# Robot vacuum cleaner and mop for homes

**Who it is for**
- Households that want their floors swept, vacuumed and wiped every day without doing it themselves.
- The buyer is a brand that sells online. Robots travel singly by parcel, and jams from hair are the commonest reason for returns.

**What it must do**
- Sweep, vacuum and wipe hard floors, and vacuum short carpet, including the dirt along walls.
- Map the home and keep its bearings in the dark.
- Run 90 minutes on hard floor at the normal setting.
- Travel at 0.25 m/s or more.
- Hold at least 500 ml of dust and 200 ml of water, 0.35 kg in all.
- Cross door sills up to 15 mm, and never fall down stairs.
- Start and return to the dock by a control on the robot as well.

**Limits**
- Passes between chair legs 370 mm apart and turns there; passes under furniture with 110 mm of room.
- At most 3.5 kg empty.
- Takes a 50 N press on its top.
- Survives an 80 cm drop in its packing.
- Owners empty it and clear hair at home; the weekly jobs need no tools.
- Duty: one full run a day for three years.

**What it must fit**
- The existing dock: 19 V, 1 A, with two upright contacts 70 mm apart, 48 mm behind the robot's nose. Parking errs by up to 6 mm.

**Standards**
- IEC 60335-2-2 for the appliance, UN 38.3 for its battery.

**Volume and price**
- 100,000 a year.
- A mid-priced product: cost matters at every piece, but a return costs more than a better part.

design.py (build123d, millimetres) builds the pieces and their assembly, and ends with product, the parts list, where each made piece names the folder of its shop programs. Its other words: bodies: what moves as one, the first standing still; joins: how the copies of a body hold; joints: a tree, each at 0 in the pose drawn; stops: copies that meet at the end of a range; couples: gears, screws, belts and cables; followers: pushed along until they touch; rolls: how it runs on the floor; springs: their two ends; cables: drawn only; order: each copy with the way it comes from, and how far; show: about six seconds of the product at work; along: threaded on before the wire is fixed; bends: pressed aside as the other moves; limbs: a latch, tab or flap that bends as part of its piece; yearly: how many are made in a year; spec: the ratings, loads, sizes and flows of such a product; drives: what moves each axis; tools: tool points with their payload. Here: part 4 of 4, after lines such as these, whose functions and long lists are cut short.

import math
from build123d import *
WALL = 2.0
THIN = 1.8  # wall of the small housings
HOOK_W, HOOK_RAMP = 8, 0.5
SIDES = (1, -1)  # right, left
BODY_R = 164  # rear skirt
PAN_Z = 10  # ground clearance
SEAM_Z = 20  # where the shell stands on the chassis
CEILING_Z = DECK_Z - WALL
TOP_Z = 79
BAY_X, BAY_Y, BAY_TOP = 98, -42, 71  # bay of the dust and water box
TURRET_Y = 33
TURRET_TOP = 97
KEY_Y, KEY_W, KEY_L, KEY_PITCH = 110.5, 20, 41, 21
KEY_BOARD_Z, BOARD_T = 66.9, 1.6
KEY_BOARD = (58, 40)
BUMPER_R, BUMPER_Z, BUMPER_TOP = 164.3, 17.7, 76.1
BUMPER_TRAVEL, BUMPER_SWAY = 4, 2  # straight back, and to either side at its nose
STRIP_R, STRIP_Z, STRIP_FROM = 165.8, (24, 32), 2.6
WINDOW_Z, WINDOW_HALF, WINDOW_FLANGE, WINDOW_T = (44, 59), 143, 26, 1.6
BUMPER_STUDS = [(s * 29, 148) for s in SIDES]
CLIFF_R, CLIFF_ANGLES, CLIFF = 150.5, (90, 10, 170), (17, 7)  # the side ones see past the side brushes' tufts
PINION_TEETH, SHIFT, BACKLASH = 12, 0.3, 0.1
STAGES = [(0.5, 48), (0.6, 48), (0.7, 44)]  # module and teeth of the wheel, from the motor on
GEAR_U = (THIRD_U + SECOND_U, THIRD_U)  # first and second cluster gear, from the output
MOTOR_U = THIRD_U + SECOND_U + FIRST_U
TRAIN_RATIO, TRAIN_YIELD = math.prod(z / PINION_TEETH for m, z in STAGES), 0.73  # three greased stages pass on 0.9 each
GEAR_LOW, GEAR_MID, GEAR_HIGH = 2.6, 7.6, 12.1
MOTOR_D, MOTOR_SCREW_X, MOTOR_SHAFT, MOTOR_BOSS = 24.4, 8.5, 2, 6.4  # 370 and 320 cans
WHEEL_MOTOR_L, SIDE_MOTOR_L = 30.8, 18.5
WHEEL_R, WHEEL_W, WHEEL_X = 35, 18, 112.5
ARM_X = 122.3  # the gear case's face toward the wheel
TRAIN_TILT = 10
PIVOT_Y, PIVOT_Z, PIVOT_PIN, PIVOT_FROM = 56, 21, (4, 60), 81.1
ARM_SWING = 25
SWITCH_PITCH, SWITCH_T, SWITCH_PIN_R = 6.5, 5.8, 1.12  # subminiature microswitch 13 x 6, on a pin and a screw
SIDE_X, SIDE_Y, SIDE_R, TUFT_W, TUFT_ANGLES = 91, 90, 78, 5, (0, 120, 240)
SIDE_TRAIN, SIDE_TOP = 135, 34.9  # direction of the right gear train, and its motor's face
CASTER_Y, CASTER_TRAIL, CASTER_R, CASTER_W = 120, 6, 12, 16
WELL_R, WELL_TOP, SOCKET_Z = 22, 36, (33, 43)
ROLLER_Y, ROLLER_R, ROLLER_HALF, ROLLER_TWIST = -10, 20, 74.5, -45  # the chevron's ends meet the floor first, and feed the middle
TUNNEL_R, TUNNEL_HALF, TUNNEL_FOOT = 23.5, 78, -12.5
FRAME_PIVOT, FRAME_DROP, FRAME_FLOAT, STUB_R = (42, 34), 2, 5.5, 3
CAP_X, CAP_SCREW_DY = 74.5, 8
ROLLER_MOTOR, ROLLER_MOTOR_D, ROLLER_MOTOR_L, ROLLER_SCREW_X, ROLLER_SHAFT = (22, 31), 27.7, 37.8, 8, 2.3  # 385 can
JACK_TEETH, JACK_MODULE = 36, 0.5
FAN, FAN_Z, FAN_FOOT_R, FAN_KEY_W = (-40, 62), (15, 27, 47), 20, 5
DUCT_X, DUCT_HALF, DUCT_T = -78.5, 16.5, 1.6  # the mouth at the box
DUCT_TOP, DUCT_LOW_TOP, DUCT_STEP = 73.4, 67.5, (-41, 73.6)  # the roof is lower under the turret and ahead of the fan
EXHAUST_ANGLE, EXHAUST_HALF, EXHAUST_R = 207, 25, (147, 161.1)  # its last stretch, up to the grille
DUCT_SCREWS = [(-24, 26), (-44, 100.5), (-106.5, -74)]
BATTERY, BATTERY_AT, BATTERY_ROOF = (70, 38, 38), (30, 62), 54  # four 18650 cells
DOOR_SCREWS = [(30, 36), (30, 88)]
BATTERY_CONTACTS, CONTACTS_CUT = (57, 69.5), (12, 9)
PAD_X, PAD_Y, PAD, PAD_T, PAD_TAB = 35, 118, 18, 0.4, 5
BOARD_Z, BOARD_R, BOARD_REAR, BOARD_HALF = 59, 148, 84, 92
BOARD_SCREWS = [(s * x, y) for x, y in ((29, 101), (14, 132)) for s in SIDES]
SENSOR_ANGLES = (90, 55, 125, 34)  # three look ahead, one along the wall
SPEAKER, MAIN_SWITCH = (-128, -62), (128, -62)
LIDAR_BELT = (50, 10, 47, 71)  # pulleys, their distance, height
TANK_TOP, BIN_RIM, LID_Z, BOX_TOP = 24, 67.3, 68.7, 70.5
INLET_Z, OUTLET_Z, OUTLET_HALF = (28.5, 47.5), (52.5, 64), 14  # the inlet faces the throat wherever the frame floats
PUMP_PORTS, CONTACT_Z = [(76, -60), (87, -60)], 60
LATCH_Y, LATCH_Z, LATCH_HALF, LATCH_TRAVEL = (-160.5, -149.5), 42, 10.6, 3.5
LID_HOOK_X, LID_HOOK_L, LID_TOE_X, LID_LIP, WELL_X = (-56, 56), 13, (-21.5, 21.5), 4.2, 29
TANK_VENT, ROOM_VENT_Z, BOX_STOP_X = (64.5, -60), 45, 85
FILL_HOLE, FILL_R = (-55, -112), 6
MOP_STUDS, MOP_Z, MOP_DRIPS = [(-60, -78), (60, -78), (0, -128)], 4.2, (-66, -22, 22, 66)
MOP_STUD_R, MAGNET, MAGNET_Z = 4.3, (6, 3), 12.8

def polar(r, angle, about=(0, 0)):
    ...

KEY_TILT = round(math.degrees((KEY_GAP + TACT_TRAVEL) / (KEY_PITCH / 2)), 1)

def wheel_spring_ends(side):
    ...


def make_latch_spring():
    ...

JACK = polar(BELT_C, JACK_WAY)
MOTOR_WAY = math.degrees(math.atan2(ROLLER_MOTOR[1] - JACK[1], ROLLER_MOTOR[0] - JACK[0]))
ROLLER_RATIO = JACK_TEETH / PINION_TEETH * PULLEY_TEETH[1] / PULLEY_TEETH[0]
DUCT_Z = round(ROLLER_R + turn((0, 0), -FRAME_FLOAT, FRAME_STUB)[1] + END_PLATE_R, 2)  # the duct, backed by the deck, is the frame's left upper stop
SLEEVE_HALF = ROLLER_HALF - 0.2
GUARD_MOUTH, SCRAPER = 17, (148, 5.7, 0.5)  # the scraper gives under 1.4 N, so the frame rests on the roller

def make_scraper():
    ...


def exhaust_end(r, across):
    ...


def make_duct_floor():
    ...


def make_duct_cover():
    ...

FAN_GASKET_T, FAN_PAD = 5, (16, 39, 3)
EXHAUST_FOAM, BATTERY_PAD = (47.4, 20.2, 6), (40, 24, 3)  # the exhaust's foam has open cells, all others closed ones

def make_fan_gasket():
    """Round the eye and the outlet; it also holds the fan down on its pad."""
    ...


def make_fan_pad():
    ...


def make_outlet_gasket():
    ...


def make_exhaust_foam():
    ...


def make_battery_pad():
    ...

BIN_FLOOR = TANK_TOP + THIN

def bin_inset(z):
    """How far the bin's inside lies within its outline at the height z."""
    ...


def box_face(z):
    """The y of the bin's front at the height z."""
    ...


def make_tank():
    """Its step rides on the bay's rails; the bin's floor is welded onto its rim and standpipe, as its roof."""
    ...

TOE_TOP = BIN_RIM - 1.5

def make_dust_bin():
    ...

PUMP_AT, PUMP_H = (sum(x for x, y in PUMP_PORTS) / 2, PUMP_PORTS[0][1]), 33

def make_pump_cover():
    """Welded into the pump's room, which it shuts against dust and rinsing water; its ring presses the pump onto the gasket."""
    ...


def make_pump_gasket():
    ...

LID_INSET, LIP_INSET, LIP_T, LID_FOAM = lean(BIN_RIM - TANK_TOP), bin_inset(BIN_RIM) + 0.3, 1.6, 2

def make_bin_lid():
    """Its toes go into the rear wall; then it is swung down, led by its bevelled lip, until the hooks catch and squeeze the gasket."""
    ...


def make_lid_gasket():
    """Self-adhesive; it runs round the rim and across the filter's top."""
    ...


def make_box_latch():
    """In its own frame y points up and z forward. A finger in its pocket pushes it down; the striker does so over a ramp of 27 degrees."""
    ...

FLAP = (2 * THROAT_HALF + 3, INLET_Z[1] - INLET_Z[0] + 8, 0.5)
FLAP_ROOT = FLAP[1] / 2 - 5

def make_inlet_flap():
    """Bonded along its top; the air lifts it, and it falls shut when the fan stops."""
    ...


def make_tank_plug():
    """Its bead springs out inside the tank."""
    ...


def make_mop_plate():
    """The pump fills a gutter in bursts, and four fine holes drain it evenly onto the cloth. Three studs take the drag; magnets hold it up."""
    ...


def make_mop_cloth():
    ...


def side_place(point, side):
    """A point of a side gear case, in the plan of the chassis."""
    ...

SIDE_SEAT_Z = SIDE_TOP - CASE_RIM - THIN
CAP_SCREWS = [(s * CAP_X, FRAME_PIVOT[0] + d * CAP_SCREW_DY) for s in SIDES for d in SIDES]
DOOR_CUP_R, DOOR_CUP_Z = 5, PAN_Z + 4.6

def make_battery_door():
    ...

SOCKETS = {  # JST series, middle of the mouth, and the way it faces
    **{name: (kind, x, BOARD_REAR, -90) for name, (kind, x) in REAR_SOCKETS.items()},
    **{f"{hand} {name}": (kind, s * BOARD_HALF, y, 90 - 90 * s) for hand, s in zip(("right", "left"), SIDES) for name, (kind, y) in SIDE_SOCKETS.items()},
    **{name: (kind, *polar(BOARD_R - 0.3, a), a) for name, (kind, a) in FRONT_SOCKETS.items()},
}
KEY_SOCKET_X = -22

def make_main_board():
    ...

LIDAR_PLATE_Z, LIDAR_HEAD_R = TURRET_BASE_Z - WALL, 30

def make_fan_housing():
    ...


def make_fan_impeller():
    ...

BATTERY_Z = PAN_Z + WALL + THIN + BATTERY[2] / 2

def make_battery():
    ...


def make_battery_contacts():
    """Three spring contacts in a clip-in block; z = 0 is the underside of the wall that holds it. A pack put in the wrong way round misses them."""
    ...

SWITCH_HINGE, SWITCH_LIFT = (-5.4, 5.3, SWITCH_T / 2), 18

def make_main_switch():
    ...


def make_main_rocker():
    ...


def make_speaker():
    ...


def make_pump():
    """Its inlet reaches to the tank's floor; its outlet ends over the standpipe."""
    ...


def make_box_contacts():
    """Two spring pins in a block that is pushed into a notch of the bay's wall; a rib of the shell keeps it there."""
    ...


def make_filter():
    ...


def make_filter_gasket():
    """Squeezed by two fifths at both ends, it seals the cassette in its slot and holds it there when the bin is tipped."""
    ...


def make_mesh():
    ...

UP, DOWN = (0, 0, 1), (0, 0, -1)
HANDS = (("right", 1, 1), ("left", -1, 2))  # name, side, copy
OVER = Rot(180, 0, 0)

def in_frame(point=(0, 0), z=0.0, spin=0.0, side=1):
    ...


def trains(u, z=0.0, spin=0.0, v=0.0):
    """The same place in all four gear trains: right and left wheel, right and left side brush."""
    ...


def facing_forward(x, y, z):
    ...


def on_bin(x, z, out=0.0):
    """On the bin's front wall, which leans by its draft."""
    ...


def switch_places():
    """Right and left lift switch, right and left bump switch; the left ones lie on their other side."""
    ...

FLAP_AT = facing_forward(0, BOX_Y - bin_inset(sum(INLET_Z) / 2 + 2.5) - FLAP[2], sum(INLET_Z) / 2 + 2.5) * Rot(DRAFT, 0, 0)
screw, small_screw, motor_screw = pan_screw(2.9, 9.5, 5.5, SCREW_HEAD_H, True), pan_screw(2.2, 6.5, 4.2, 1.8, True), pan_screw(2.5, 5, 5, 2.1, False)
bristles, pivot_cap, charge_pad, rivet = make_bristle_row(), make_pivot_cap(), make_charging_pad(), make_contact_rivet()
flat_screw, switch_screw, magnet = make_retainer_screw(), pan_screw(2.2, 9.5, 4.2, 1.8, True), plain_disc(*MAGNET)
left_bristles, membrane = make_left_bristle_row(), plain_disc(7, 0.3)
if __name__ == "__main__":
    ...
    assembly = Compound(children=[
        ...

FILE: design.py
        facing_forward(0, ROLLER_Y - GUARD_MOUTH - SCRAPER[2], ROLLER_R + TUNNEL_FOOT - THIN - SCRAPER[1] / 2) * make_scraper(),  # Scraper-1
        *[Pos(s * CAP_X, *FRAME_PIVOT) * pivot_cap for s in SIDES],  # Pivot cap
        *[Pos(x, y, FRAME_PIVOT[1] + WALL) * small_screw for x, y in CAP_SCREWS],  # Cap screw
        Pos(*FAN) * make_fan_housing(),  # Fan housing-1
        Pos(*FAN) * make_fan_impeller(),  # Fan impeller-1
        Pos(*FAN, PAN_Z + WALL) * make_fan_pad(),  # Fan pad-1
        Pos(*FAN, DUCT_Z - FAN_GASKET_T) * make_fan_gasket(),  # Fan gasket-1
        Rot(0, 0, EXHAUST_ANGLE - 90) * facing_forward(0, EXHAUST_R[0] + 5.5, (DUCT_Z + DUCT_TOP) / 2) * make_exhaust_foam(),  # Exhaust foam-1
        make_duct_floor(),  # Duct floor-1
        make_duct_cover(),  # Duct cover-1
        *[Pos(x, y, DUCT_Z + DUCT_T) * screw for x, y in DUCT_SCREWS],  # Duct screw
        Pos(*BATTERY_AT, BATTERY_Z) * make_battery(),  # Battery-1
        Pos(*BATTERY_AT, BATTERY_ROOF - BATTERY_PAD[2]) * make_battery_pad(),  # Battery pad-1
        Pos(*BATTERY_CONTACTS, BATTERY_ROOF) * make_battery_contacts(),  # Battery contacts-1
        make_battery_door(),  # Battery door-1
        *[Pos(x, y, DOOR_CUP_Z - WALL) * OVER * screw for x, y in DOOR_SCREWS],  # Door screw
        *[Pos(s * PAD_X, PAD_Y, PAN_Z - PAD_T) * charge_pad for s in SIDES],  # Charging pad
        Pos(0, 0, BOARD_Z) * make_main_board(),  # Main board-1
        *[Pos(x, y, BOARD_Z + BOARD_T) * screw for x, y in BOARD_SCREWS],  # Board screw
        Pos(*SPEAKER, SEAM_Z + 1) * make_speaker(),  # Speaker-1
        Pos(*MAIN_SWITCH, SEAM_Z - WALL) * OVER * make_main_switch(),  # Main switch-1
        Pos(*MAIN_SWITCH, SEAM_Z - WALL) * OVER * make_main_rocker(),  # Main rocker-1
        make_box_contacts(),  # Box contacts-1
        make_dust_bin(),  # Dust bin-1
        make_tank(),  # Tank-1
        make_bin_lid(),  # Bin lid-1
        Pos(0, 0, LID_Z - LID_FOAM) * make_lid_gasket(),  # Lid gasket-1
        facing_forward(0, LATCH_Y[0], LATCH_Z) * make_box_latch(),  # Box latch-1
        Pos(0, sum(LATCH_Y) / 2, TANK_TOP) * make_latch_spring(),  # Latch spring-1
        make_filter(),  # Filter-1
        make_mesh(),  # Mesh-1
        make_filter_gasket(),  # Filter gasket-1
        FLAP_AT * make_inlet_flap(),  # Inlet flap-1
        on_bin(DUCT_X, sum(OUTLET_Z) / 2) * make_outlet_gasket(),  # Outlet gasket-1
        make_pump(),  # Pump-1
        Pos(*PUMP_AT, BIN_FLOOR) * make_pump_gasket(),  # Pump gasket-1
        make_pump_cover(),  # Pump cover-1
        *[facing_forward(x, box_face(CONTACT_Z), CONTACT_Z) * rivet for x, y in PUMP_PORTS],  # Contact rivet
        *[place * membrane for place in (Pos(*TANK_VENT, BIN_FLOOR), on_bin(TANK_VENT[0], ROOM_VENT_Z))],  # Vent membrane
        Pos(*FILL_HOLE) * make_tank_plug(),  # Tank plug-1
        *[Pos(x, y, MAGNET_Z) * magnet for x, y in MOP_STUDS],  # Tank magnet
        *[Pos(x, y, MAGNET_Z - MAGNET[1]) * magnet for x, y in MOP_STUDS],  # Mop magnet
        make_mop_plate(),  # Mop plate-1
        make_mop_cloth(),  # Mop cloth-1
    ])


# ---- the product

def copies(name, last, first=1):
    return [f"{name}-{k}" for k in range(first, last + 1)]


def made(material, finish, *names, **words):
    return {name: {"folder": name.lower().replace(" ", "_"), "material": material, "finish": finish, **words} for name in names}


def bought(what, *names, **words):
    return {name: {"bought": what, **words} for name in names}


def unit(what, *parts):
    """The parts of a bought unit: name, material, finish, grams and further words."""
    return {name: {"bought": what, "material": material, "finish": finish, "grams": grams, **(more[0] if more else {})} for name, material, finish, grams, *more in parts}


def face_threads(x):
    return {"threads": [{"male": False, "d": 2.5, "pitch": 0.45, "from": [s * x, 0, 0], "to": [s * x, 0, -4]} for s in SIDES]}


def put(names, way=None, travel=30, **words):
    return {"put": [names] if isinstance(names, str) else names, **({"from": way, "travel": travel} if way else {}), **words}


def hinge(name, on, place, axis, **words):
    return {"name": name, "type": "hinge", "on": on, "moves": name, "at": [round(v, 3) for v in place], "axis": [round(v, 4) for v in axis], **words}


def mesh(follows, drive, ratio, *between):
    return {"follows": follows, "drive": drive, "ratio": ratio, "between": list(between)}


BLACK, WHITE, SMOKE = "#131416 plastic", "#eeeae0 plastic", "#2a2f3a plastic"
PIECES = {
    **made("ABS V0", BLACK, "Chassis", "Battery door"),
    **made("ABS", BLACK, "Upper shell", "Top plate", "Bumper retainer", "Right wheel housing", "Left wheel housing", "Wheel hub", "Brush hub",
           "Brush tunnel", "Brush throat", "Drive case", "End plate", "Roller tube", "Idle plug", "Duct floor", "Duct cover", "Inlet port", "Mop plate"),
    **made("ABS", "#55585e plastic", "Brush guard", "Drive plug"),
    **made("ABS", SMOKE, "Dust bin", "Tank", "Bin lid", "Pump cover"),
    **made("PC-ABS", BLACK, "Turret cover", "Bumper"),
    **made("PC", "#0a0a0c plastic", "Bumper window"),
    **made("PC", "#18191b plastic", "Key"),
    **made("PA6-GF30", BLACK, "Right wheel arm", "Left wheel arm"),
    **made("acetal (POM)", BLACK, "Right arm lid", "Left arm lid", "Caster fork", "Caster clip", "Roller cap", "Pivot cap", "Box latch"),
    **made("acetal (POM)", WHITE, "First gear", "Axle gear", "Brush gear", "Roller pulley"),
    **made("PA6", WHITE, "Second gear", "Jack gear", "Caster roller"),
    **made("PA6", BLACK, "Side gear case", "Side gear lid", "Drive cover"),
    **made("TPU", "#4b4d52 plastic", "Tyre", "Roller sleeve"),
    **made("rubber NBR", "black rubber", "Bumper strip", "Fan pad"),
    **made("rubber EPDM", "black rubber", "Scraper", "Inlet flap"),
    **made("silicone", "black rubber", "Inlet seal", flexible=True),
    **made("silicone", "#8d9096 plastic", "Tank plug"),
    **made("foam", "dark grey foam", "Fan gasket", "Inlet gasket", "Outlet gasket", "Lid gasket", "Pump gasket", "Exhaust foam", "Battery pad"),
    **made("felt", "grey felt", "Felt ring"),
    **made("fabric", "#7d8794 fabric", "Mop cloth"),
    **made("aluminium 5052-H32", "aluminium", "Turret cap"),
    **made("brass C260", "nickel", "Charging pad", set=True),
    **made("brass C360", "brass", "Motor pinion", "Roller pinion"),
    **made("stainless spring steel 301", "stainless steel", "Bumper spring", flexible=True),
    **made("spring steel", "steel", "Wheel spring"),
    **made("stainless steel 304", "stainless steel", "Latch spring"),
    **made("cold-heading steel C10C", "zinc steel", "Wheel axle", "Caster stem"),
    **made("FR4", "green", "Main board", "Key board"),
    **bought("TAPPING 2.9x9.5", "Shell screw", "Lidar screw", "Housing screw", "Side screw", "Duct screw", "Door screw", "Board screw"),
    **bought("TAPPING 2.2x6.5", "Key screw", "Clip screw", "Spring screw", "Arm screw", "Cover screw", "Cap screw"),
    **bought("TAPPING 2.2x9.5", "Switch screw"),
    **unit("countersunk tapping screw ISO 7050 ST2.2 x 6.5", ("Retainer screw", "steel", "zinc steel", 0.15, {"threads": [{"male": True, "d": 2.2, "pitch": -0.8, "from": [0, 0, -1.1], "to": [0, 0, -6.5]}]})),
    **bought("ISO7045 M2.5x5", "Motor screw", "Roller motor screw"),  # with a locking patch on the thread
    **bought("MAGNET 6x3", "Tank magnet", "Mop magnet"),
    **bought("ISO2338 2x14", "Gear pin"), **bought("ISO2338 2x16", "Jack pin"),
    **bought("ISO2338 4x60", "Pivot pin"),
    **unit("steel pin 4 x 18, one end knurled", ("Roller pin", "steel", "steel", 1.8)), **unit("steel pin 3 x 20, one end knurled", ("Caster pin", "steel", "steel", 1.1)),
    **bought("BEARING 685", "Axle bearing inner", "Axle bearing outer"), **bought("BEARING 688", "Drive bearing inner", "Drive bearing outer"),
    **unit("brushed DC motor 370, 12 V, 6000 rpm, 0.003 N m, stall 0.018 N m at 1.1 A, with Hall encoder and knurled shaft", ("Wheel motor", "steel", "zinc steel", 54, face_threads(MOTOR_SCREW_X)), ("Wheel rotor", "steel", "steel", 2)),
    **unit("brushed DC motor 320, 12 V, 9000 rpm, 0.0012 N m, stall 0.007 N m at 0.6 A, with PTC stall protector and knurled shaft", ("Side motor", "steel", "zinc steel", 29, face_threads(MOTOR_SCREW_X)), ("Side rotor", "steel", "steel", 0.7)),
    **unit("brushed DC motor RS-385, 12 V, 9500 rpm, 0.008 N m, stall 0.04 N m at 3 A, with 0.9 A PTC protector and knurled shaft", ("Roller motor", "steel", "zinc steel", 74, face_threads(ROLLER_SCREW_X)), ("Roller rotor", "steel", "steel", 1.5)),
    **unit("triangulation lidar 360 degrees, 5 V 1.5 W, with its motor and belt", ("Lidar base", "ABS", BLACK, 95), ("Lidar head", "ABS", "#08080a plastic", 55), ("Lidar pulley", "acetal (POM)", WHITE, 1),
           ("Lidar belt", "polyurethane", "black rubber", 0.7, {"flexible": True})),
    **unit("brushless suction motor with centrifugal fan, 14.4 V 25 W, 20000 rpm, 2 kPa, with driver and tacho", ("Fan housing", "PBT-GF30", "#d9d9d4 plastic", 100), ("Fan impeller", "PBT-GF30", "#55585e plastic", 34)),
    **unit("lithium-ion battery pack 4 x 18650, 14.4 V 3400 mAh, with protection board, thermistor and contact pads", ("Battery", "PVC", "#1f6fd0 plastic", 205)),
    **unit("spring contact connector, 3 poles, 4 mm pitch, 10 A, clip-in", ("Battery contacts", "pa66", "black plastic", 1.2)),
    **unit("self-adhesive vent membrane on a polyester backing, 7 mm", ("Vent membrane", "polyester", WHITE, 0.02)),
    **unit("infrared cliff sensor, 3.3 V, clip-in", ("Cliff sensor", "PC", BLACK, 2)),
    **unit("infrared obstacle sensor with dock receiver, 3.3 V, clip-in, with a socket at each side", ("Obstacle sensor", "PC", BLACK, 1.2)),
    **unit("lever detector switch 13 x 6, 0.1 A, trips 8 +-0.4 from its holes, 2 mm overtravel, with solder lugs", ("Microswitch", "pbt", "black plastic", 0.5), ("Microswitch lever", "stainless steel 301", "stainless steel", 0.1)),
    **unit("rectangular rocker switch 15 x 10.5, cut-out 13.5 x 8.5, 1-pole, 3 A", ("Main switch", "pa66", "black plastic", 1.4), ("Main rocker", "pa66", "red plastic", 0.5)),
    **unit("mylar loudspeaker 28 mm, 8 ohm, 1 W", ("Speaker", "zinc steel", "zinc steel", 5.5)),
    **unit("micro diaphragm water pump 5 V 0.6 W, 60 ml/min", ("Pump", "ABS", WHITE, 24)),
    **unit("contact rivet 3 x 3.5, head 6, nickelled", ("Contact rivet", "brass", "nickel", 0.4)),
    **unit("spring pin connector, 2 poles, 11 mm pitch, 1 A, 2 mm stroke", ("Box contacts", "pa66", "black plastic", 2)),
    **unit("pleated filter cassette E11, 91 x 39.5 x 14, with clip-on mesh and 3 mm foam edge", ("Filter", "filter paper", "#f2f2ee plastic", 12), ("Mesh", "nylon", "#9a9da2 plastic", 3),
           ("Filter gasket", "foam", "dark grey foam", 0.4)),
    **unit("timing belt round-tooth 2 mm, 6 wide, endless, 110 long, 55 teeth", ("Timing belt", "rubber", "black rubber", 0.9, {"flexible": True})),

    **unit("tuft of nylon bristles 0.2 x 67", ("Brush tuft", "nylon bristles", "#3a3a42 plastic", 0.5, {"flexible": True})),
    **unit("strip brush on a dovetail foot, nylon bristles 0.15 x 7.5, 75 long, left-hand twist", ("Bristle row", "nylon bristles", BLACK, 1.4, {"flexible": True})),
    **unit("strip brush on a dovetail foot, nylon bristles 0.15 x 7.5, 75 long, right-hand twist", ("Left bristle row", "nylon bristles", BLACK, 1.4, {"flexible": True})),
}

BODIES = {
    "frame": ["Chassis-1"],
    "bumper": ["Bumper-1", "Bumper window-1", "Bumper strip-1", "Bumper retainer-1", *copies("Retainer screw", 6), *copies("Obstacle sensor", 4)],
    "lidar": ["Lidar head-1"], "lidar rotor": ["Lidar pulley-1"], "fan": ["Fan impeller-1"], "main switch": ["Main rocker-1"],
    "caster": ["Caster fork-1", "Caster stem-1", "Caster pin-1"], "caster roller": ["Caster roller-1"],
    "brush frame": ["Brush tunnel-1", "Brush throat-1", "Drive case-1", "Drive cover-1", "End plate-1", "Roller motor-1", "Jack pin-1", "Timing belt-1", "Drive bearing outer-1",
                    "Roller cap-1", "Brush guard-1", "Scraper-1", *copies("Cover screw", 3), *copies("Roller motor screw", 2)],
    "roller": ["Roller tube-1", "Roller sleeve-1", *copies("Bristle row", 3), *copies("Left bristle row", 3), "Drive plug-1", "Idle plug-1", "Roller pin-1", "Roller pulley-1", "Drive bearing inner-1"],
    "roller jack": ["Jack gear-1"], "roller rotor": ["Roller rotor-1", "Roller pinion-1"],
    "box": ["Dust bin-1", "Tank-1", "Bin lid-1", "Lid gasket-1", "Latch spring-1", "Filter-1", "Mesh-1", "Filter gasket-1", "Inlet flap-1", "Outlet gasket-1", "Pump-1", "Pump gasket-1", "Pump cover-1",
            *copies("Contact rivet", 2), *copies("Vent membrane", 2), "Tank plug-1", *copies("Tank magnet", 3), *copies("Mop magnet", 3), "Mop plate-1", "Mop cloth-1"],
    "latch": ["Box latch-1"],
}
JOINTS = [
    # the bumper also swings and sways in its V slots: a knock from the side trips that side's switch
    {"name": "bumper", "type": "slide", "on": "frame", "moves": "bumper", "at": [0, BUMPER_STUDS[0][1], BUMPER_Z], "axis": [0, -1, 0], "range": [0, BUMPER_TRAVEL]},
    hinge("lidar", "frame", (0, TURRET_Y, LIDAR_PLATE_Z), UP),
    hinge("lidar rotor", "frame", (0, TURRET_Y - LIDAR_BELT[2], LIDAR_PLATE_Z), UP),
    hinge("fan", "frame", (*FAN, FAN_Z[0] + 3), UP),
    hinge("main switch", "frame", (*MAIN_SWITCH, SEAM_Z - WALL - 0.75), (0, -1, 0), range=[0, 22], holds_by=["Main rocker-1", "Main switch-1"]),
    hinge("caster", "frame", (0, CASTER_Y, sum(SOCKET_Z) / 2), UP),
    hinge("caster roller", "caster", (0, CASTER_Y - CASTER_TRAIL, CASTER_R), (-1, 0, 0)),
    hinge("brush frame", "frame", (0, *FRAME_PIVOT), (-1, 0, 0), range=[-FRAME_DROP, FRAME_FLOAT], holds_by="load", lifted=True),
    hinge("roller", "brush frame", (0, ROLLER_Y, ROLLER_R), (-1, 0, 0)),
    hinge("roller jack", "brush frame", in_frame(JACK, GEAR_MID).position, (-1, 0, 0)),
    hinge("roller rotor", "brush frame", in_frame(ROLLER_MOTOR).position, (-1, 0, 0)),
    {"name": "box", "type": "slide", "on": "frame", "moves": "box", "at": [0, -100, SEAM_Z], "axis": [0, -1, 0], "range": [0, 125], "comes_out": True, "after": {"latch": LATCH_TRAVEL}},
    {"name": "latch", "type": "slide", "on": "box", "moves": "latch", "at": [0, sum(LATCH_Y) / 2, LATCH_Z + 12], "axis": DOWN, "range": [0, LATCH_TRAVEL]},
]
STOPS = [
    {"joint": "bumper", "at": 0, "between": ["Bumper retainer-1", "Chassis-1"]}, {"joint": "bumper", "at": BUMPER_TRAVEL, "between": ["Bumper-1", "Chassis-1"]},
    {"joint": "bumper", "at": BUMPER_TRAVEL, "between": ["Bumper-1", "Upper shell-1"]},
    {"joint": "brush frame", "at": -FRAME_DROP, "between": ["Drive case-1", "Chassis-1"]}, {"joint": "brush frame", "at": FRAME_FLOAT, "between": ["End plate-1", "Duct floor-1"]},
    {"joint": "brush frame", "at": FRAME_FLOAT, "between": ["Drive case-1", "Upper shell-1"]},
    {"joint": "latch", "at": 0, "between": ["Box latch-1", "Dust bin-1"]}, {"joint": "latch", "at": LATCH_TRAVEL, "between": ["Box latch-1", "Tank-1"]},
]
COUPLES = [
    {"follows": "lidar rotor", "drive": "lidar", "between": ["Lidar pulley-1", "Lidar head-1"], "belt": "Lidar belt-1"},
    {"follows": "roller jack", "drive": "roller", "between": ["Jack gear-1", "Roller pulley-1"], "belt": "Timing belt-1"},
    mesh("roller rotor", "roller jack", -JACK_TEETH / PINION_TEETH, "Roller pinion-1", "Jack gear-1"),
]
DRIVES = [
    {"joint": "lidar", "by": ["Lidar base-1", "Lidar pulley-1"], "rated": 0.0025, "peak": 0.012, "speed": 1980},
    {"joint": "fan", "by": ["Fan housing-1", "Fan impeller-1"], "rated": 0.008, "peak": 0.018, "speed": 120000},
    {"joint": "roller", "by": ["Roller motor-1", "Roller rotor-1"], "rated": round(0.008 * ROLLER_RATIO * 0.85, 3), "peak": 0.15, "speed": 7200},
]
SPRINGS = [{"copy": "Latch spring-1", "from": ["box", [0, sum(LATCH_Y) / 2, TANK_TOP]], "to": ["latch", [0, sum(LATCH_Y) / 2, LATCH_Z]]}]
JOINS = [
    ["Top plate-1", "Upper shell-1", "glue"], ["Turret cap-1", "Turret cover-1", "glue"], ["Bumper window-1", "Bumper-1", "glue"], ["Bumper strip-1", "Bumper-1", "glue"],
    *([sensor, "Bumper window-1", "snap"] for sensor in copies("Obstacle sensor", 4)), *([sensor, "Chassis-1", "snap"] for sensor in copies("Cliff sensor", 3)),
    *([contact, "Chassis-1", "stake"] for contact in copies("Charging pad", 2)),
    ["Speaker-1", "Chassis-1", "glue"], ["Main switch-1", "Chassis-1", "snap"], ["Battery contacts-1", "Chassis-1", "snap"], ["Battery pad-1", "Chassis-1", "glue"],
    ["Caster stem-1", "Caster fork-1", "press"], ["Caster pin-1", "Caster fork-1", "press"],
    ["Brush throat-1", "Brush tunnel-1", "weld"], ["Drive case-1", "Brush tunnel-1", "weld"], ["End plate-1", "Brush tunnel-1", "weld"], ["Brush guard-1", "Brush tunnel-1", "snap"],
    ["Scraper-1", "Brush guard-1", "glue"], ["Jack pin-1", "Drive case-1", "press"], ["Drive bearing outer-1", "Drive case-1", "press"], ["Drive bearing inner-1", "Roller pulley-1", "press"],
    ["Roller pinion-1", "Roller rotor-1", "press"], ["Roller sleeve-1", "Roller tube-1", "overmould"],
    ["Inlet seal-1", "Inlet port-1", "snap"], ["Inlet gasket-1", "Inlet port-1", "glue"],
    ["Drive plug-1", "Roller tube-1", "glue"], ["Idle plug-1", "Roller tube-1", "glue"], ["Roller pin-1", "Idle plug-1", "press"],
    ["Fan gasket-1", "Duct floor-1", "glue"], ["Exhaust foam-1", "Duct cover-1", "press"], ["Duct cover-1", "Duct floor-1", "weld"],
    ["Tank-1", "Dust bin-1", "weld"], ["Bin lid-1", "Dust bin-1", "snap"], ["Inlet flap-1", "Dust bin-1", "glue"], ["Outlet gasket-1", "Dust bin-1", "glue"], ["Lid gasket-1", "Bin lid-1", "glue"],
    *([vent, "Dust bin-1", "glue"] for vent in copies("Vent membrane", 2)),
    ["Pump cover-1", "Dust bin-1", "weld"], *([rivet, "Dust bin-1", "glue"] for rivet in copies("Contact rivet", 2)), ["Tank plug-1", "Tank-1", "press"],
    *(join for k in (1, 2, 3) for join in ([f"Tank magnet-{k}", "Tank-1", "glue"], [f"Mop magnet-{k}", "Mop plate-1", "glue"], [f"Mop magnet-{k}", f"Tank magnet-{k}", "magnet"])),
    ["Mop cloth-1", "Mop plate-1", "glue"],  # hook-and-loop tape, so that the cloth comes off for washing
]
FOLLOWERS, WHEEL_STEPS, SIDE_STEPS = [], [], []


def add_train(name, on, k, output, rotor, case, axis):
    """Bodies, joints and meshes of the gear train k, from its output back to its motor."""
    drive, wheel = name, output
    for body, gear, u, stage in ((f"{name} second gear", f"Second gear-{k}", GEAR_U[1], 2), (f"{name} first gear", f"First gear-{k}", GEAR_U[0], 1), (f"{name} rotor", f"Motor pinion-{k}", MOTOR_U, 0)):
        BODIES[body] = [gear] + [rotor] * (stage == 0)
        JOINTS.append(hinge(body, on, trains(u, GEAR_MID if stage else 0)[k - 1].position, axis))
        COUPLES.append(mesh(body, drive, -STAGES[stage][1] / PINION_TEETH, gear, wheel))
        drive, wheel = body, gear
    JOINS.extend([[f"Motor pinion-{k}", rotor, "press"], *([pin, case, "press"] for pin in copies("Gear pin", 2 * k, 2 * k - 1))])


for hand, s, n in HANDS:
    out, inward, arm, wheel, brush = (s, 0, 0), (-s, 0, 0), f"{hand} arm", f"{hand} wheel", f"{hand} brush"
    case, lid, housing = (f"{hand.title()} {part}-1" for part in ("wheel arm", "arm lid", "wheel housing"))
    rings, lid_screws = [f"Axle bearing inner-{n}", f"Axle bearing outer-{n}"], copies("Arm screw", 3 * n, 3 * n - 2)
    # the sprung arm and its wheel
    motor_screws, pins = copies("Motor screw", 2 * n, 2 * n - 1), copies("Gear pin", 2 * n, 2 * n - 1)
    BODIES[arm] = [case, lid, f"Wheel motor-{n}", rings[1], *lid_screws, *motor_screws, *pins]
    BODIES[wheel] = [f"Wheel hub-{n}", f"Tyre-{n}", f"Wheel axle-{n}", f"Axle gear-{n}", rings[0]]
    JOINTS += [hinge(arm, "frame", (s * ARM_X, PIVOT_Y, PIVOT_Z), (1, 0, 0), range=[0, ARM_SWING], lifted=True), hinge(wheel, arm, (s * ARM_X, 0, WHEEL_R), (-1, 0, 0))]
    add_train(wheel, arm, n, f"Axle gear-{n}", f"Wheel rotor-{n}", case, (-1, 0, 0))
    STOPS += [{"joint": arm, "at": 0, "between": [case, housing]}, {"joint": arm, "at": ARM_SWING, "between": [case, "Chassis-1"]}]
    SPRINGS.append({"copy": f"Wheel spring-{n}", **{end: [body, list(at)] for end, body, at in zip(("from", "to"), ("frame", arm), wheel_spring_ends(s))}})
    DRIVES.append({"joint": wheel, "by": [f"Wheel motor-{n}", f"Wheel rotor-{n}"], "rated": round(0.003 * TRAIN_RATIO * TRAIN_YIELD, 3), "peak": 0.45, "speed": 490})
    JOINS += [[rings[1], case, "press"], [rings[0], f"Wheel axle-{n}", "press"], [f"Axle gear-{n}", f"Wheel axle-{n}", "press"], [f"Wheel hub-{n}", f"Wheel axle-{n}", "press"],
              [f"Tyre-{n}", f"Wheel hub-{n}", "overmould"]]
    for name, k, presser in ((f"{hand} lift switch", n, case), (f"{hand} bump switch", n + 2, "Bumper-1")):
        BODIES[name] = [f"Microswitch lever-{k}"]
        JOINTS.append(hinge(name, "frame", (switch_places()[k - 1] * Pos(SWITCH_HINGE)).position, (0, 0, -s), range=[0, SWITCH_LIFT - 2]))
        FOLLOWERS.append({"joint": name, "between": [f"Microswitch lever-{k}", presser], "toward": -1})
    WHEEL_STEPS += [
        {"group": wheel, "steps": [put(f"Wheel hub-{n}"), put(f"Tyre-{n}", out)]},
        {"group": arm, "steps": [put(case), put(rings, out), put(pins, out), put([f"Wheel motor-{n}", f"Wheel rotor-{n}"], inward), put(motor_screws, out), put(f"Motor pinion-{n}", out),
                                 put(f"First gear-{n}", out), put(f"Wheel axle-{n}", out, 40), put(f"Axle gear-{n}", out), put(f"Second gear-{n}", out), put(lid, out), put(lid_screws, out),
                                 put(f"@{wheel}", inward), put(f"Pivot pin-{n}", out, 70)]},
        put(f"@{arm}", UP, 90), put(housing, UP, 70), put(copies("Housing screw", 3 * n, 3 * n - 2), UP, 70), put(f"Wheel spring-{n}", UP),
        put([f"Microswitch-{n}", f"Microswitch lever-{n}"], UP), put(f"Switch screw-{n}", UP),
    ]
    # the side brush and its drive
    k, tufts = n + 2, copies("Brush tuft", 3 * n, 3 * n - 2)
    BODIES[brush] = [f"Brush hub-{n}", *tufts, f"Brush gear-{n}"]
    JOINTS.append(hinge(brush, "frame", (s * SIDE_X, SIDE_Y, SIDE_SEAT_Z), (0, 0, s)))
    add_train(brush, "frame", k, f"Brush gear-{n}", f"Side rotor-{n}", f"Side gear case-{n}", (0, 0, s))
    DRIVES.append({"joint": brush, "by": [f"Side motor-{n}", f"Side rotor-{n}"], "rated": round(0.0012 * TRAIN_RATIO * TRAIN_YIELD, 3), "peak": 0.2, "speed": 780})
    JOINS += [[f"Brush hub-{n}", f"Brush gear-{n}", "snap"], *([tuft, f"Brush hub-{n}", "glue"] for tuft in tufts)]
    SIDE_STEPS += [
        {"group": f"{brush} drive", "steps": [put(f"Side gear case-{n}"), put(copies("Gear pin", 2 * k, 2 * k - 1), DOWN), put([f"Side motor-{n}", f"Side rotor-{n}"], UP),
                                              put(copies("Motor screw", 2 * k, 2 * k - 1), DOWN), put(f"Motor pinion-{k}", DOWN), put(f"First gear-{k}", DOWN), put(f"Brush gear-{n}", DOWN),
                                              put(f"Second gear-{k}", DOWN), put(f"Side gear lid-{n}", DOWN)]},
        put(f"Felt ring-{n}", UP), put(f"@{brush} drive", UP, 70), put(copies("Side screw", 3 * n, 3 * n - 2), UP, 60),
        put([f"Microswitch-{k}", f"Microswitch lever-{k}"], UP), put(f"Switch screw-{k}", UP),
        {"group": brush, "steps": [put(f"Brush hub-{n}"), put(tufts, DOWN)]},
    ]

FRONT, REAR, RIGHT, LEFT = (0, 1, 0), (0, -1, 0), (1, 0, 0), (-1, 0, 0)
ORDER = [
    put("Chassis-1"), put(copies("Charging pad", 2), DOWN), put(copies("Cliff sensor", 3), UP), put("Speaker-1", UP), put(["Main switch-1", "Main rocker-1"], DOWN), put("Box contacts-1", UP),
    put("Battery contacts-1", DOWN, 60),
    {"group": "caster", "steps": [put("Caster fork-1"), put("Caster stem-1", UP), put("Caster roller-1", DOWN), put("Caster pin-1", RIGHT, 40)]},
    put("@caster", DOWN, 50), put("Caster clip-1", path=[[0, -8, 0], [0, 0, 30]]), put("Clip screw-1", UP),
    {"group": "port", "steps": [put("Inlet port-1"), put("Inlet seal-1", FRONT), put("Inlet gasket-1", REAR)]},
    {"group": "brush frame", "steps": [
        put("Brush tunnel-1"), put("Brush throat-1", REAR), put("End plate-1", LEFT), put("Drive case-1", RIGHT), put(["Drive bearing inner-1", "Drive bearing outer-1"], RIGHT), put("Jack pin-1", RIGHT),
        put(["Roller motor-1", "Roller rotor-1"], LEFT), put(copies("Roller motor screw", 2), RIGHT), put("Roller pinion-1", RIGHT), put("Jack gear-1", RIGHT), put("Timing belt-1", RIGHT),
        put("Roller pulley-1", RIGHT), put("Drive cover-1", RIGHT), put(copies("Cover screw", 3), RIGHT), put("@port", REAR)]},
    put("@brush frame", UP, 80), put(copies("Pivot cap", 2), UP, 40), put(copies("Cap screw", 4), UP, 40),
    *WHEEL_STEPS, *SIDE_STEPS,
    put("Fan pad-1", UP, 60), put(["Fan housing-1", "Fan impeller-1"], UP, 60),
    {"group": "duct", "steps": [put("Duct floor-1"), put("Duct cover-1", UP), put("Exhaust foam-1", (*polar(1, EXHAUST_ANGLE), 0)), put("Fan gasket-1", DOWN)]}, put("@duct", UP), put(copies("Duct screw", 3), UP),
    put("Bumper spring-1", UP, 40), put("Spring screw-1", UP), put("Main board-1", UP), put(copies("Board screw", 4), UP),
    {"group": "lid", "steps": [put("Bin lid-1"), put("Lid gasket-1", DOWN)]},
    {"group": "box", "steps": [
        put("Dust bin-1"), put("Box latch-1", DOWN, 55), put("Latch spring-1", DOWN), put("Tank-1", DOWN), put("Pump gasket-1", UP, 60), put("Pump-1", UP, 60), put(copies("Contact rivet", 2), FRONT),
        put("Vent membrane-1", UP, 60), put("Vent membrane-2", FRONT), put("Pump cover-1", UP), put("Inlet flap-1", path=[[0, -10, 0], [0, 0, 50]]), put(["Filter-1", "Mesh-1", "Filter gasket-1"], UP, 50),
        put("@lid", path=[[0, 3, 0.4], [0, 0, 30]], turn={"at": [0, -math.sqrt((BODY_R - bin_inset(BIN_RIM)) ** 2 - (LID_TOE_X[1] + HOOK_W / 2) ** 2), TOE_TOP], "axis": RIGHT, "angle": 8}),
        put("Outlet gasket-1", FRONT), put("Tank plug-1", DOWN), put(copies("Tank magnet", 3), DOWN)]},
    put("@box", REAR, 130),
    {"group": "top", "steps": [put("Upper shell-1"), put("Turret cover-1", DOWN, 40), put(["Lidar base-1", "Lidar head-1", "Lidar pulley-1", "Lidar belt-1"], DOWN, 50), put(copies("Lidar screw", 4), DOWN),
                               put("Key-1", DOWN), put("Key board-1", DOWN), put(copies("Key screw", 2), DOWN)]},
    put("@top", UP, 70), put(copies("Shell screw", 6), DOWN, 60),
    {"group": "bumper", "steps": [put("Bumper-1"), put("Bumper window-1", REAR), put("Bumper strip-1", FRONT), *(put(f"Obstacle sensor-{k}", path=[[0, 0, 4], [*polar(-20, a), 0]]) for k, a in enumerate(SENSOR_ANGLES, 1))]},
    put("@bumper", FRONT, 170), put("Bumper retainer-1", DOWN), put(copies("Retainer screw", 6), DOWN),
    put("Battery pad-1", DOWN, 60), put("Battery-1", DOWN, 60), put("Battery door-1", DOWN), put(copies("Door screw", 2), DOWN),
    {"group": "roller", "steps": [put("Roller tube-1"), put("Roller sleeve-1", LEFT, 160),
                                  *(put(f"{row}-{k}", (s, 0, 0), 80, lead=round(s * SLEEVE_HALF * 360 / ROLLER_TWIST, 1), at=[0, ROLLER_Y, ROLLER_R]) for row, s in (("Bristle row", 1), ("Left bristle row", -1)) for k in (1, 2, 3)),
                                  put("Drive plug-1", RIGHT), put("Idle plug-1", LEFT), put("Roller pin-1", LEFT), put("Roller cap-1", LEFT)]},
    put("@roller", path=[[-7, 0, 0], [0, 0, -50]]),
    {"group": "guard", "steps": [put("Brush guard-1"), put("Scraper-1", DOWN)]}, put("@guard", DOWN),
    put("@right brush", DOWN), put("@left brush", DOWN),
    {"group": "mop", "steps": [put("Mop plate-1"), put(copies("Mop magnet", 3), UP), put("Mop cloth-1", DOWN)]}, put("@mop", DOWN),
    put("Top plate-1", UP), put("Turret cap-1", UP),
]


def core(d, colour, bodies, points):
    """One wire: straight runs, with a round bend at each corner."""
    ways = [(b - a).normalized() for a, b in zip(points, points[1:])]
    stations = [(bodies[0], points[0], ways[0])]
    for body, point, before, after in zip(bodies[1:], points[1:], ways, ways[1:]):
        reach = BEND * d * math.tan(math.radians(before.get_angle(after) / 2))
        stations += [(body, point - before * reach, before), (body, point + after * reach, after)]
    stations.append((bodies[-1], points[-1], ways[-1]))
    return {"d": d, "finish": f"{colour} plastic", "through": [[body, [round(v, 2) for v in at], [round(v, 3) for v in way]] for body, at, way in stations]}


def lead(count, d, *corners, ends=()):
    """A bundle of wires along corners (x, y, z); a corner on a moving body ends in that body's name. With ends, each wire runs on to a terminal of its own."""
    bodies, points = [(*corner, "frame")[3] for corner in corners], [Vector(corner[:3]) for corner in corners]
    ways = [(b - a).normalized() for a, b in zip(points, points[1:])]
    wires = []
    for k, colour in enumerate(CORE_COLOURS[:count]):
        aside = ways[0].cross(Vector(UP)).normalized().rotate(Axis((0, 0, 0), ways[0]), 360 * k / count) * (d / 2 / math.sin(math.pi / count))
        path = [points[0] + aside]
        for point, before, after in zip(points[1:], ways, [*ways[1:], ways[-1]]):
            mitre = aside - before * (aside.dot(before + after) / before.dot(before + after))
            path.append(point + mitre)
            aside = mitre - after * mitre.dot(after)
        tail = [Vector(p) for p in ends[k]] if ends else []
        wires.append(core(d, colour, bodies + bodies[-1:] * len(tail), path + tail))
    return wires


def plug(name, out, across=0.0):
    """The first run of a lead, out of its socket on the main board."""
    kind, x, y, facing = SOCKETS[name]
    mouth = polar(across, facing + 90, (x, y))
    return (*polar({"GH": -1, "PH": 0, "XH": -1.5, "VH": -8}[kind], facing, mouth), PLUG_HEIGHT), (*polar(out, facing, mouth), PLUG_HEIGHT)


def nose(r, angle, z, *body):
    return (*polar(r, angle), z, *body)


def handed(side, *corners):
    return [(side * x, *rest) for x, *rest in corners]


def onto(place, way, *tags):
    """The last run of each wire, onto the terminals of a part that stands at place."""
    return [[(place * Pos(Vector(tag) + Vector(way))).position, (place * Pos(tag)).position] for tag in tags]


# Rails: pack 14.4 V -> time-lag 8 A fuse -> P-FET, gated by the main switch -> VBAT, 7.3 A with every drive at its limit; contacts, VH plug and 18 AWG wire bear 10 A.
# Dock 19 V, 1 A -> pads -> CN3704 charger, 0.8 A and 16.8 V, which needs no controller -> pack. VBAT or the dock, through a diode each -> step-down converter -> 5 V, 2 A; regulator -> 3.3 V, 0.8 A.
# VBAT: wheel motors on two DRV8870 bridges (limited to 0.77 A each); roller on a CSD17313Q2 (cut at 2 A, or after 2 s above 0.9 A, and by its own PTC);
# side brushes (0.6 A stalled, cut by their own PTC) on AO3400A switches; fan (2.1 A on a low pack, with its own driver, PWM and tacho).
# 5 V: lidar (0.3 A, serial line to the mapping module); pump (0.12 A, on an AO3400A, through the box's contacts); speaker on a PAM8302A.
# 3.3 V, to the controller's inputs: Hall encoders in the wheel leads; lift and bump switches; cliff and obstacle sensors; keys; the pack's thermistor.
# Stop: either key or a lift switch stops all drives; the main switch cuts them from the pack. On a low pack the controller switches the 5 V off.
CORE_COLOURS = ("red", "black", "yellow", "white", "blue", "green", "orange", "grey")
PACK_WIRE, POWER_WIRE, MOTOR_WIRE, SIGNAL_WIRE = 2, 1.5, 1.1, 0.8  # 18, 22, 26 and 30 AWG
BEND, PLUG_HEIGHT, OVERHEAD, EYE_Z = 3.4, BOARD_Z + 4, 68.5, sum(WINDOW_Z) / 2
KEY_PLUG = (KEY_SOCKET_X, KEY_Y - KEY_BOARD[1] / 2 + 1, KEY_BOARD_Z + 4)
KEY_LOOP = [(SOCKETS["keys"][1], BOARD_REAR - 4.5), (-49, BOARD_REAR - 4.5), (-49, 128), (-40, 128), (-40, 86), (KEY_PLUG[0], 86)]
EYES = sorted(SENSOR_ANGLES)
CABLES = [
    *lead(3, PACK_WIRE, *plug("battery", 6), (*BATTERY_CONTACTS, BATTERY_ROOF + WALL + 2)),
    *lead(2, MOTOR_WIRE, *plug("main switch", 8), (80, 48, OVERHEAD), (80, 32, OVERHEAD), (97.5, 14, 70.5), (97.5, -33, 70.5), (MAIN_SWITCH[0], -40, 66), (*MAIN_SWITCH, 60),
          ends=onto(Pos(*MAIN_SWITCH, SEAM_Z + 14.5), (0, 0, 10), (0, 0, 0), (5, 0, 0))),
    *lead(2, POWER_WIRE, *plug("roller", 38), (26, 32.8, 53, "brush frame"),
          ends=onto(in_frame(ROLLER_MOTOR, -ROLLER_MOTOR_L - 2.5, MOTOR_WAY + 90), (0, 0, -10), *((s * ROLLER_MOTOR_D / 3, 0, 0) for s in SIDES))),
    *lead(4, POWER_WIRE, *plug("fan", 6.5), (-70, 80.5, 46), (-69.5, 80, FAN_Z[1] - 3.5), (*polar(FAN_FOOT_R, 149, FAN), FAN_Z[1] - 3.5)),
    # the two leads to the shell lie in loops, so that it can be lifted and unplugged
    *lead(5, SIGNAL_WIRE, *plug("lidar", 4.5), (-15, BOARD_REAR - 4.5, 60), (-15, 68, 60), (29.5, 68, 60), (29.5, 52, PLUG_HEIGHT), (29.5, TURRET_Y + 6, PLUG_HEIGHT)),
    *lead(5, SIGNAL_WIRE, *plug("keys", 4.5), *((x, y, KEY_PLUG[2]) for x, y in KEY_LOOP), KEY_PLUG),
    *lead(2, MOTOR_WIRE, *plug("speaker", 6), (-86, 76, 53), (-100, 73.5, 45), (-135, 72, 45), (-143.5, 62, 45), (-143.5, -12, 45), (-155.5, -23, 45), (-155.5, -37, 45), (*SPEAKER, 42), (*SPEAKER, SEAM_Z + 6)),
    *lead(2, MOTOR_WIRE, *plug("pump", 10), (76.5, 48, OVERHEAD), (76.5, 32, OVERHEAD), (84, 22, OVERHEAD), (84, 6, 69.5), (74, -8, 69.5), (74, -26, CONTACT_Z), (74, BAY_Y + 4.5, CONTACT_Z)),
    *(core(SIGNAL_WIRE, colour, ["box"] * 3, [Vector(x, *p) for p in ((box_face(CONTACT_Z) - 3.5, CONTACT_Z), (y + 8.5, CONTACT_Z + 1.2), (y + 0.5, CONTACT_Z + 1.2))]) for (x, y), colour in zip(PUMP_PORTS, CORE_COLOURS)),
    *lead(2, MOTOR_WIRE, *plug("charging pads", 4.5), (26, 149.5, 52), (20, 141, 50),
          ends=[[(s * PAD_X, PAD_Y + 18, 50), (s * PAD_X, PAD_Y + 7.5, 42), (s * PAD_X, PAD_Y + 7.5, PAN_Z + WALL + PAD_T)] for s in SIDES]),
    *lead(4, SIGNAL_WIRE, *plug("front cliff", 4), (13, 150.5, 50), (7, 148.3, 45), (7, 148.3, SEAM_Z + 7)),
    # the bumper's lead is plugged into the board before the shell goes on; its loop reaches 110 out of the nose, where it is plugged into the middle sensor
    *lead(8, SIGNAL_WIRE, *plug("bumper", 4.5), (-21, 150, 54), (-22, 110, 54), (-35.5, 110, 54), (-35.5, 140, 54), (-22, 154, 46, "bumper"), (-15, 157.5, EYE_Z, "bumper"), (-8, 158, EYE_Z, "bumper")),
]
# from sensor to sensor: supply, lamp, ground, the dock receivers' line where one lies further out, and a core for each eye further out
for a, b, count in zip(EYES, EYES[1:], (4, 6, 5)):
    CABLES += lead(count, SIGNAL_WIRE, *(nose(158.8, a + 2.9 + (b - a - 5.8) * k / 4, EYE_Z, "bumper") for k in range(5)))
for hand, s, n in HANDS:
    arm, (motor_y, motor_z), eye = f"{hand} arm", polar(MOTOR_U, TRAIN_TILT), polar(CLIFF_R, CLIFF_ANGLES[1])
    lift, bump, lugs = switch_places()[n - 1], switch_places()[n + 1], [(x, -4, SWITCH_T / 2 + s * 0.6) for x in (-5.08, 0)]
    CABLES += [
        *lead(6, MOTOR_WIRE, *plug(f"{hand} wheel", 10, -2 * s), *handed(s, (100, 74, OVERHEAD), (87.5, 62, 70), (87.5, motor_y - 3, 68), (87.5, motor_y - 1.5, WHEEL_R + motor_z + 10.2, arm))),
        *lead(2, SIGNAL_WIRE, *plug(f"{hand} wheel", 14, 6 * s), *handed(s, (106, 76, PLUG_HEIGHT), (103, 44, 69)), ends=onto(lift, (0, 0, s * 5.5), *lugs)),
        *lead(4, SIGNAL_WIRE, *plug(f"{hand} cliff", 9), *handed(s, (127, 85, 62.3), (140, 63, 62.3), (144, 46, 62.3), (*eye, 46), (*eye, SEAM_Z + 7))),
        *lead(2, SIGNAL_WIRE, *plug(f"{hand} bump", 3.8), *handed(s, nose(151, 60, 42)), ends=onto(bump, (0, 0, s * 14), *lugs)),
        *lead(2, SIGNAL_WIRE, *plug(f"{hand} brush", 4.2), *handed(s, nose(152, 71, 55.5)),
              ends=[[(*side_place((MOTOR_U + u, v * MOTOR_D / 3), s), SIDE_TOP + SIDE_MOTOR_L + 2) for u in (7, 1.2)] for v in SIDES]),
    ]

AT_WORK = {"lidar": 720, "fan": 1440, "roller": 1080, "right brush": 540, "left brush": 540}
SCENES = [{"roll": 260}, {"roll": 300, "bumper": BUMPER_TRAVEL, "brush frame": FRAME_FLOAT}, {"roll": 160, "bumper": 0, "brush frame": 0}, {"roll": 0}]

product = {
    "name": "Lidar robot vacuum cleaner and mop, 330 mm",
    "yearly": 100000,
    "pieces": PIECES, "bodies": BODIES, "joins": JOINS, "joints": JOINTS, "stops": STOPS, "couples": COUPLES, "followers": FOLLOWERS, "drives": DRIVES, "springs": SPRINGS,
    "bends": [["Bumper spring-1", "Bumper-1"], ["Inlet seal-1", "Brush throat-1"], ["Inlet seal-1", "Brush tunnel-1"]],
    "limbs": [{"name": "flap", "of": "Inlet flap-1", "box": [[-FLAP[0], -FLAP[1], -1], [FLAP[0], FLAP_ROOT, 1]], "at": [round(v, 2) for v in (FLAP_AT * Pos(0, FLAP_ROOT)).position], "axis": LEFT, "range": [0, 70]},
              {"name": "key", "of": "Key-1", "box": [[-KEY_W / 2 - 1, -KEY_L, KEY_BOARD_Z], [KEY_W / 2 + 1, KEY_L, TOP_Z + 1]], "at": [0, KEY_Y, CEILING_Z - 1.1], "axis": [1, 0, 0], "range": [-KEY_TILT, KEY_TILT]}],
    "rolls": {"along": [0, 1, 0], "wheels": [["right wheel", "Tyre-1"], ["left wheel", "Tyre-2"], ["caster roller", "Caster roller-1"]]},
    "tools": [{"on": "Dust bin-1", "at": [0, -95, TANK_TOP], "payload_kg": 0.35}],
    "cables": CABLES,
    "order": ORDER,
    "show": [{"move": {**scene, **{joint: k * angle for joint, angle in AT_WORK.items()}}, "seconds": 1.5, "steady": True} for k, scene in enumerate(SCENES, 1)],
    # On a hard floor: fan at its usual setting 11 W, roller 6, wheels 5, side brushes 2.5, lidar 1.5, logic and pump 1; 85 % of 49 Wh lasts 90 minutes. Full suction (7 l/s) takes 14 W more.
    "spec": {"size": [330, 330, TURRET_TOP], "grams": 2750, "volts": 14.4, "watts": 27, "run_hours": 1.5,
             "flows": [{"of": "air", "in": [0, ROLLER_Y - 22, ROLLER_R + 14], "out": [*(round(v, 1) for v in exhaust_end(EXHAUST_R[0] - 1, 0)), (DUCT_Z + DUCT_TOP) / 2], "open": {"flap": 70}, "bore": 10}],
             "loads": [{"on": "Bumper-1", "newtons": 20, "way": REAR, "at": [0, BUMPER_R, STRIP_Z[1] + 4]}, {"on": "Top plate-1", "newtons": 50, "way": DOWN, "at": [0, -60, TOP_Z]}]},
}
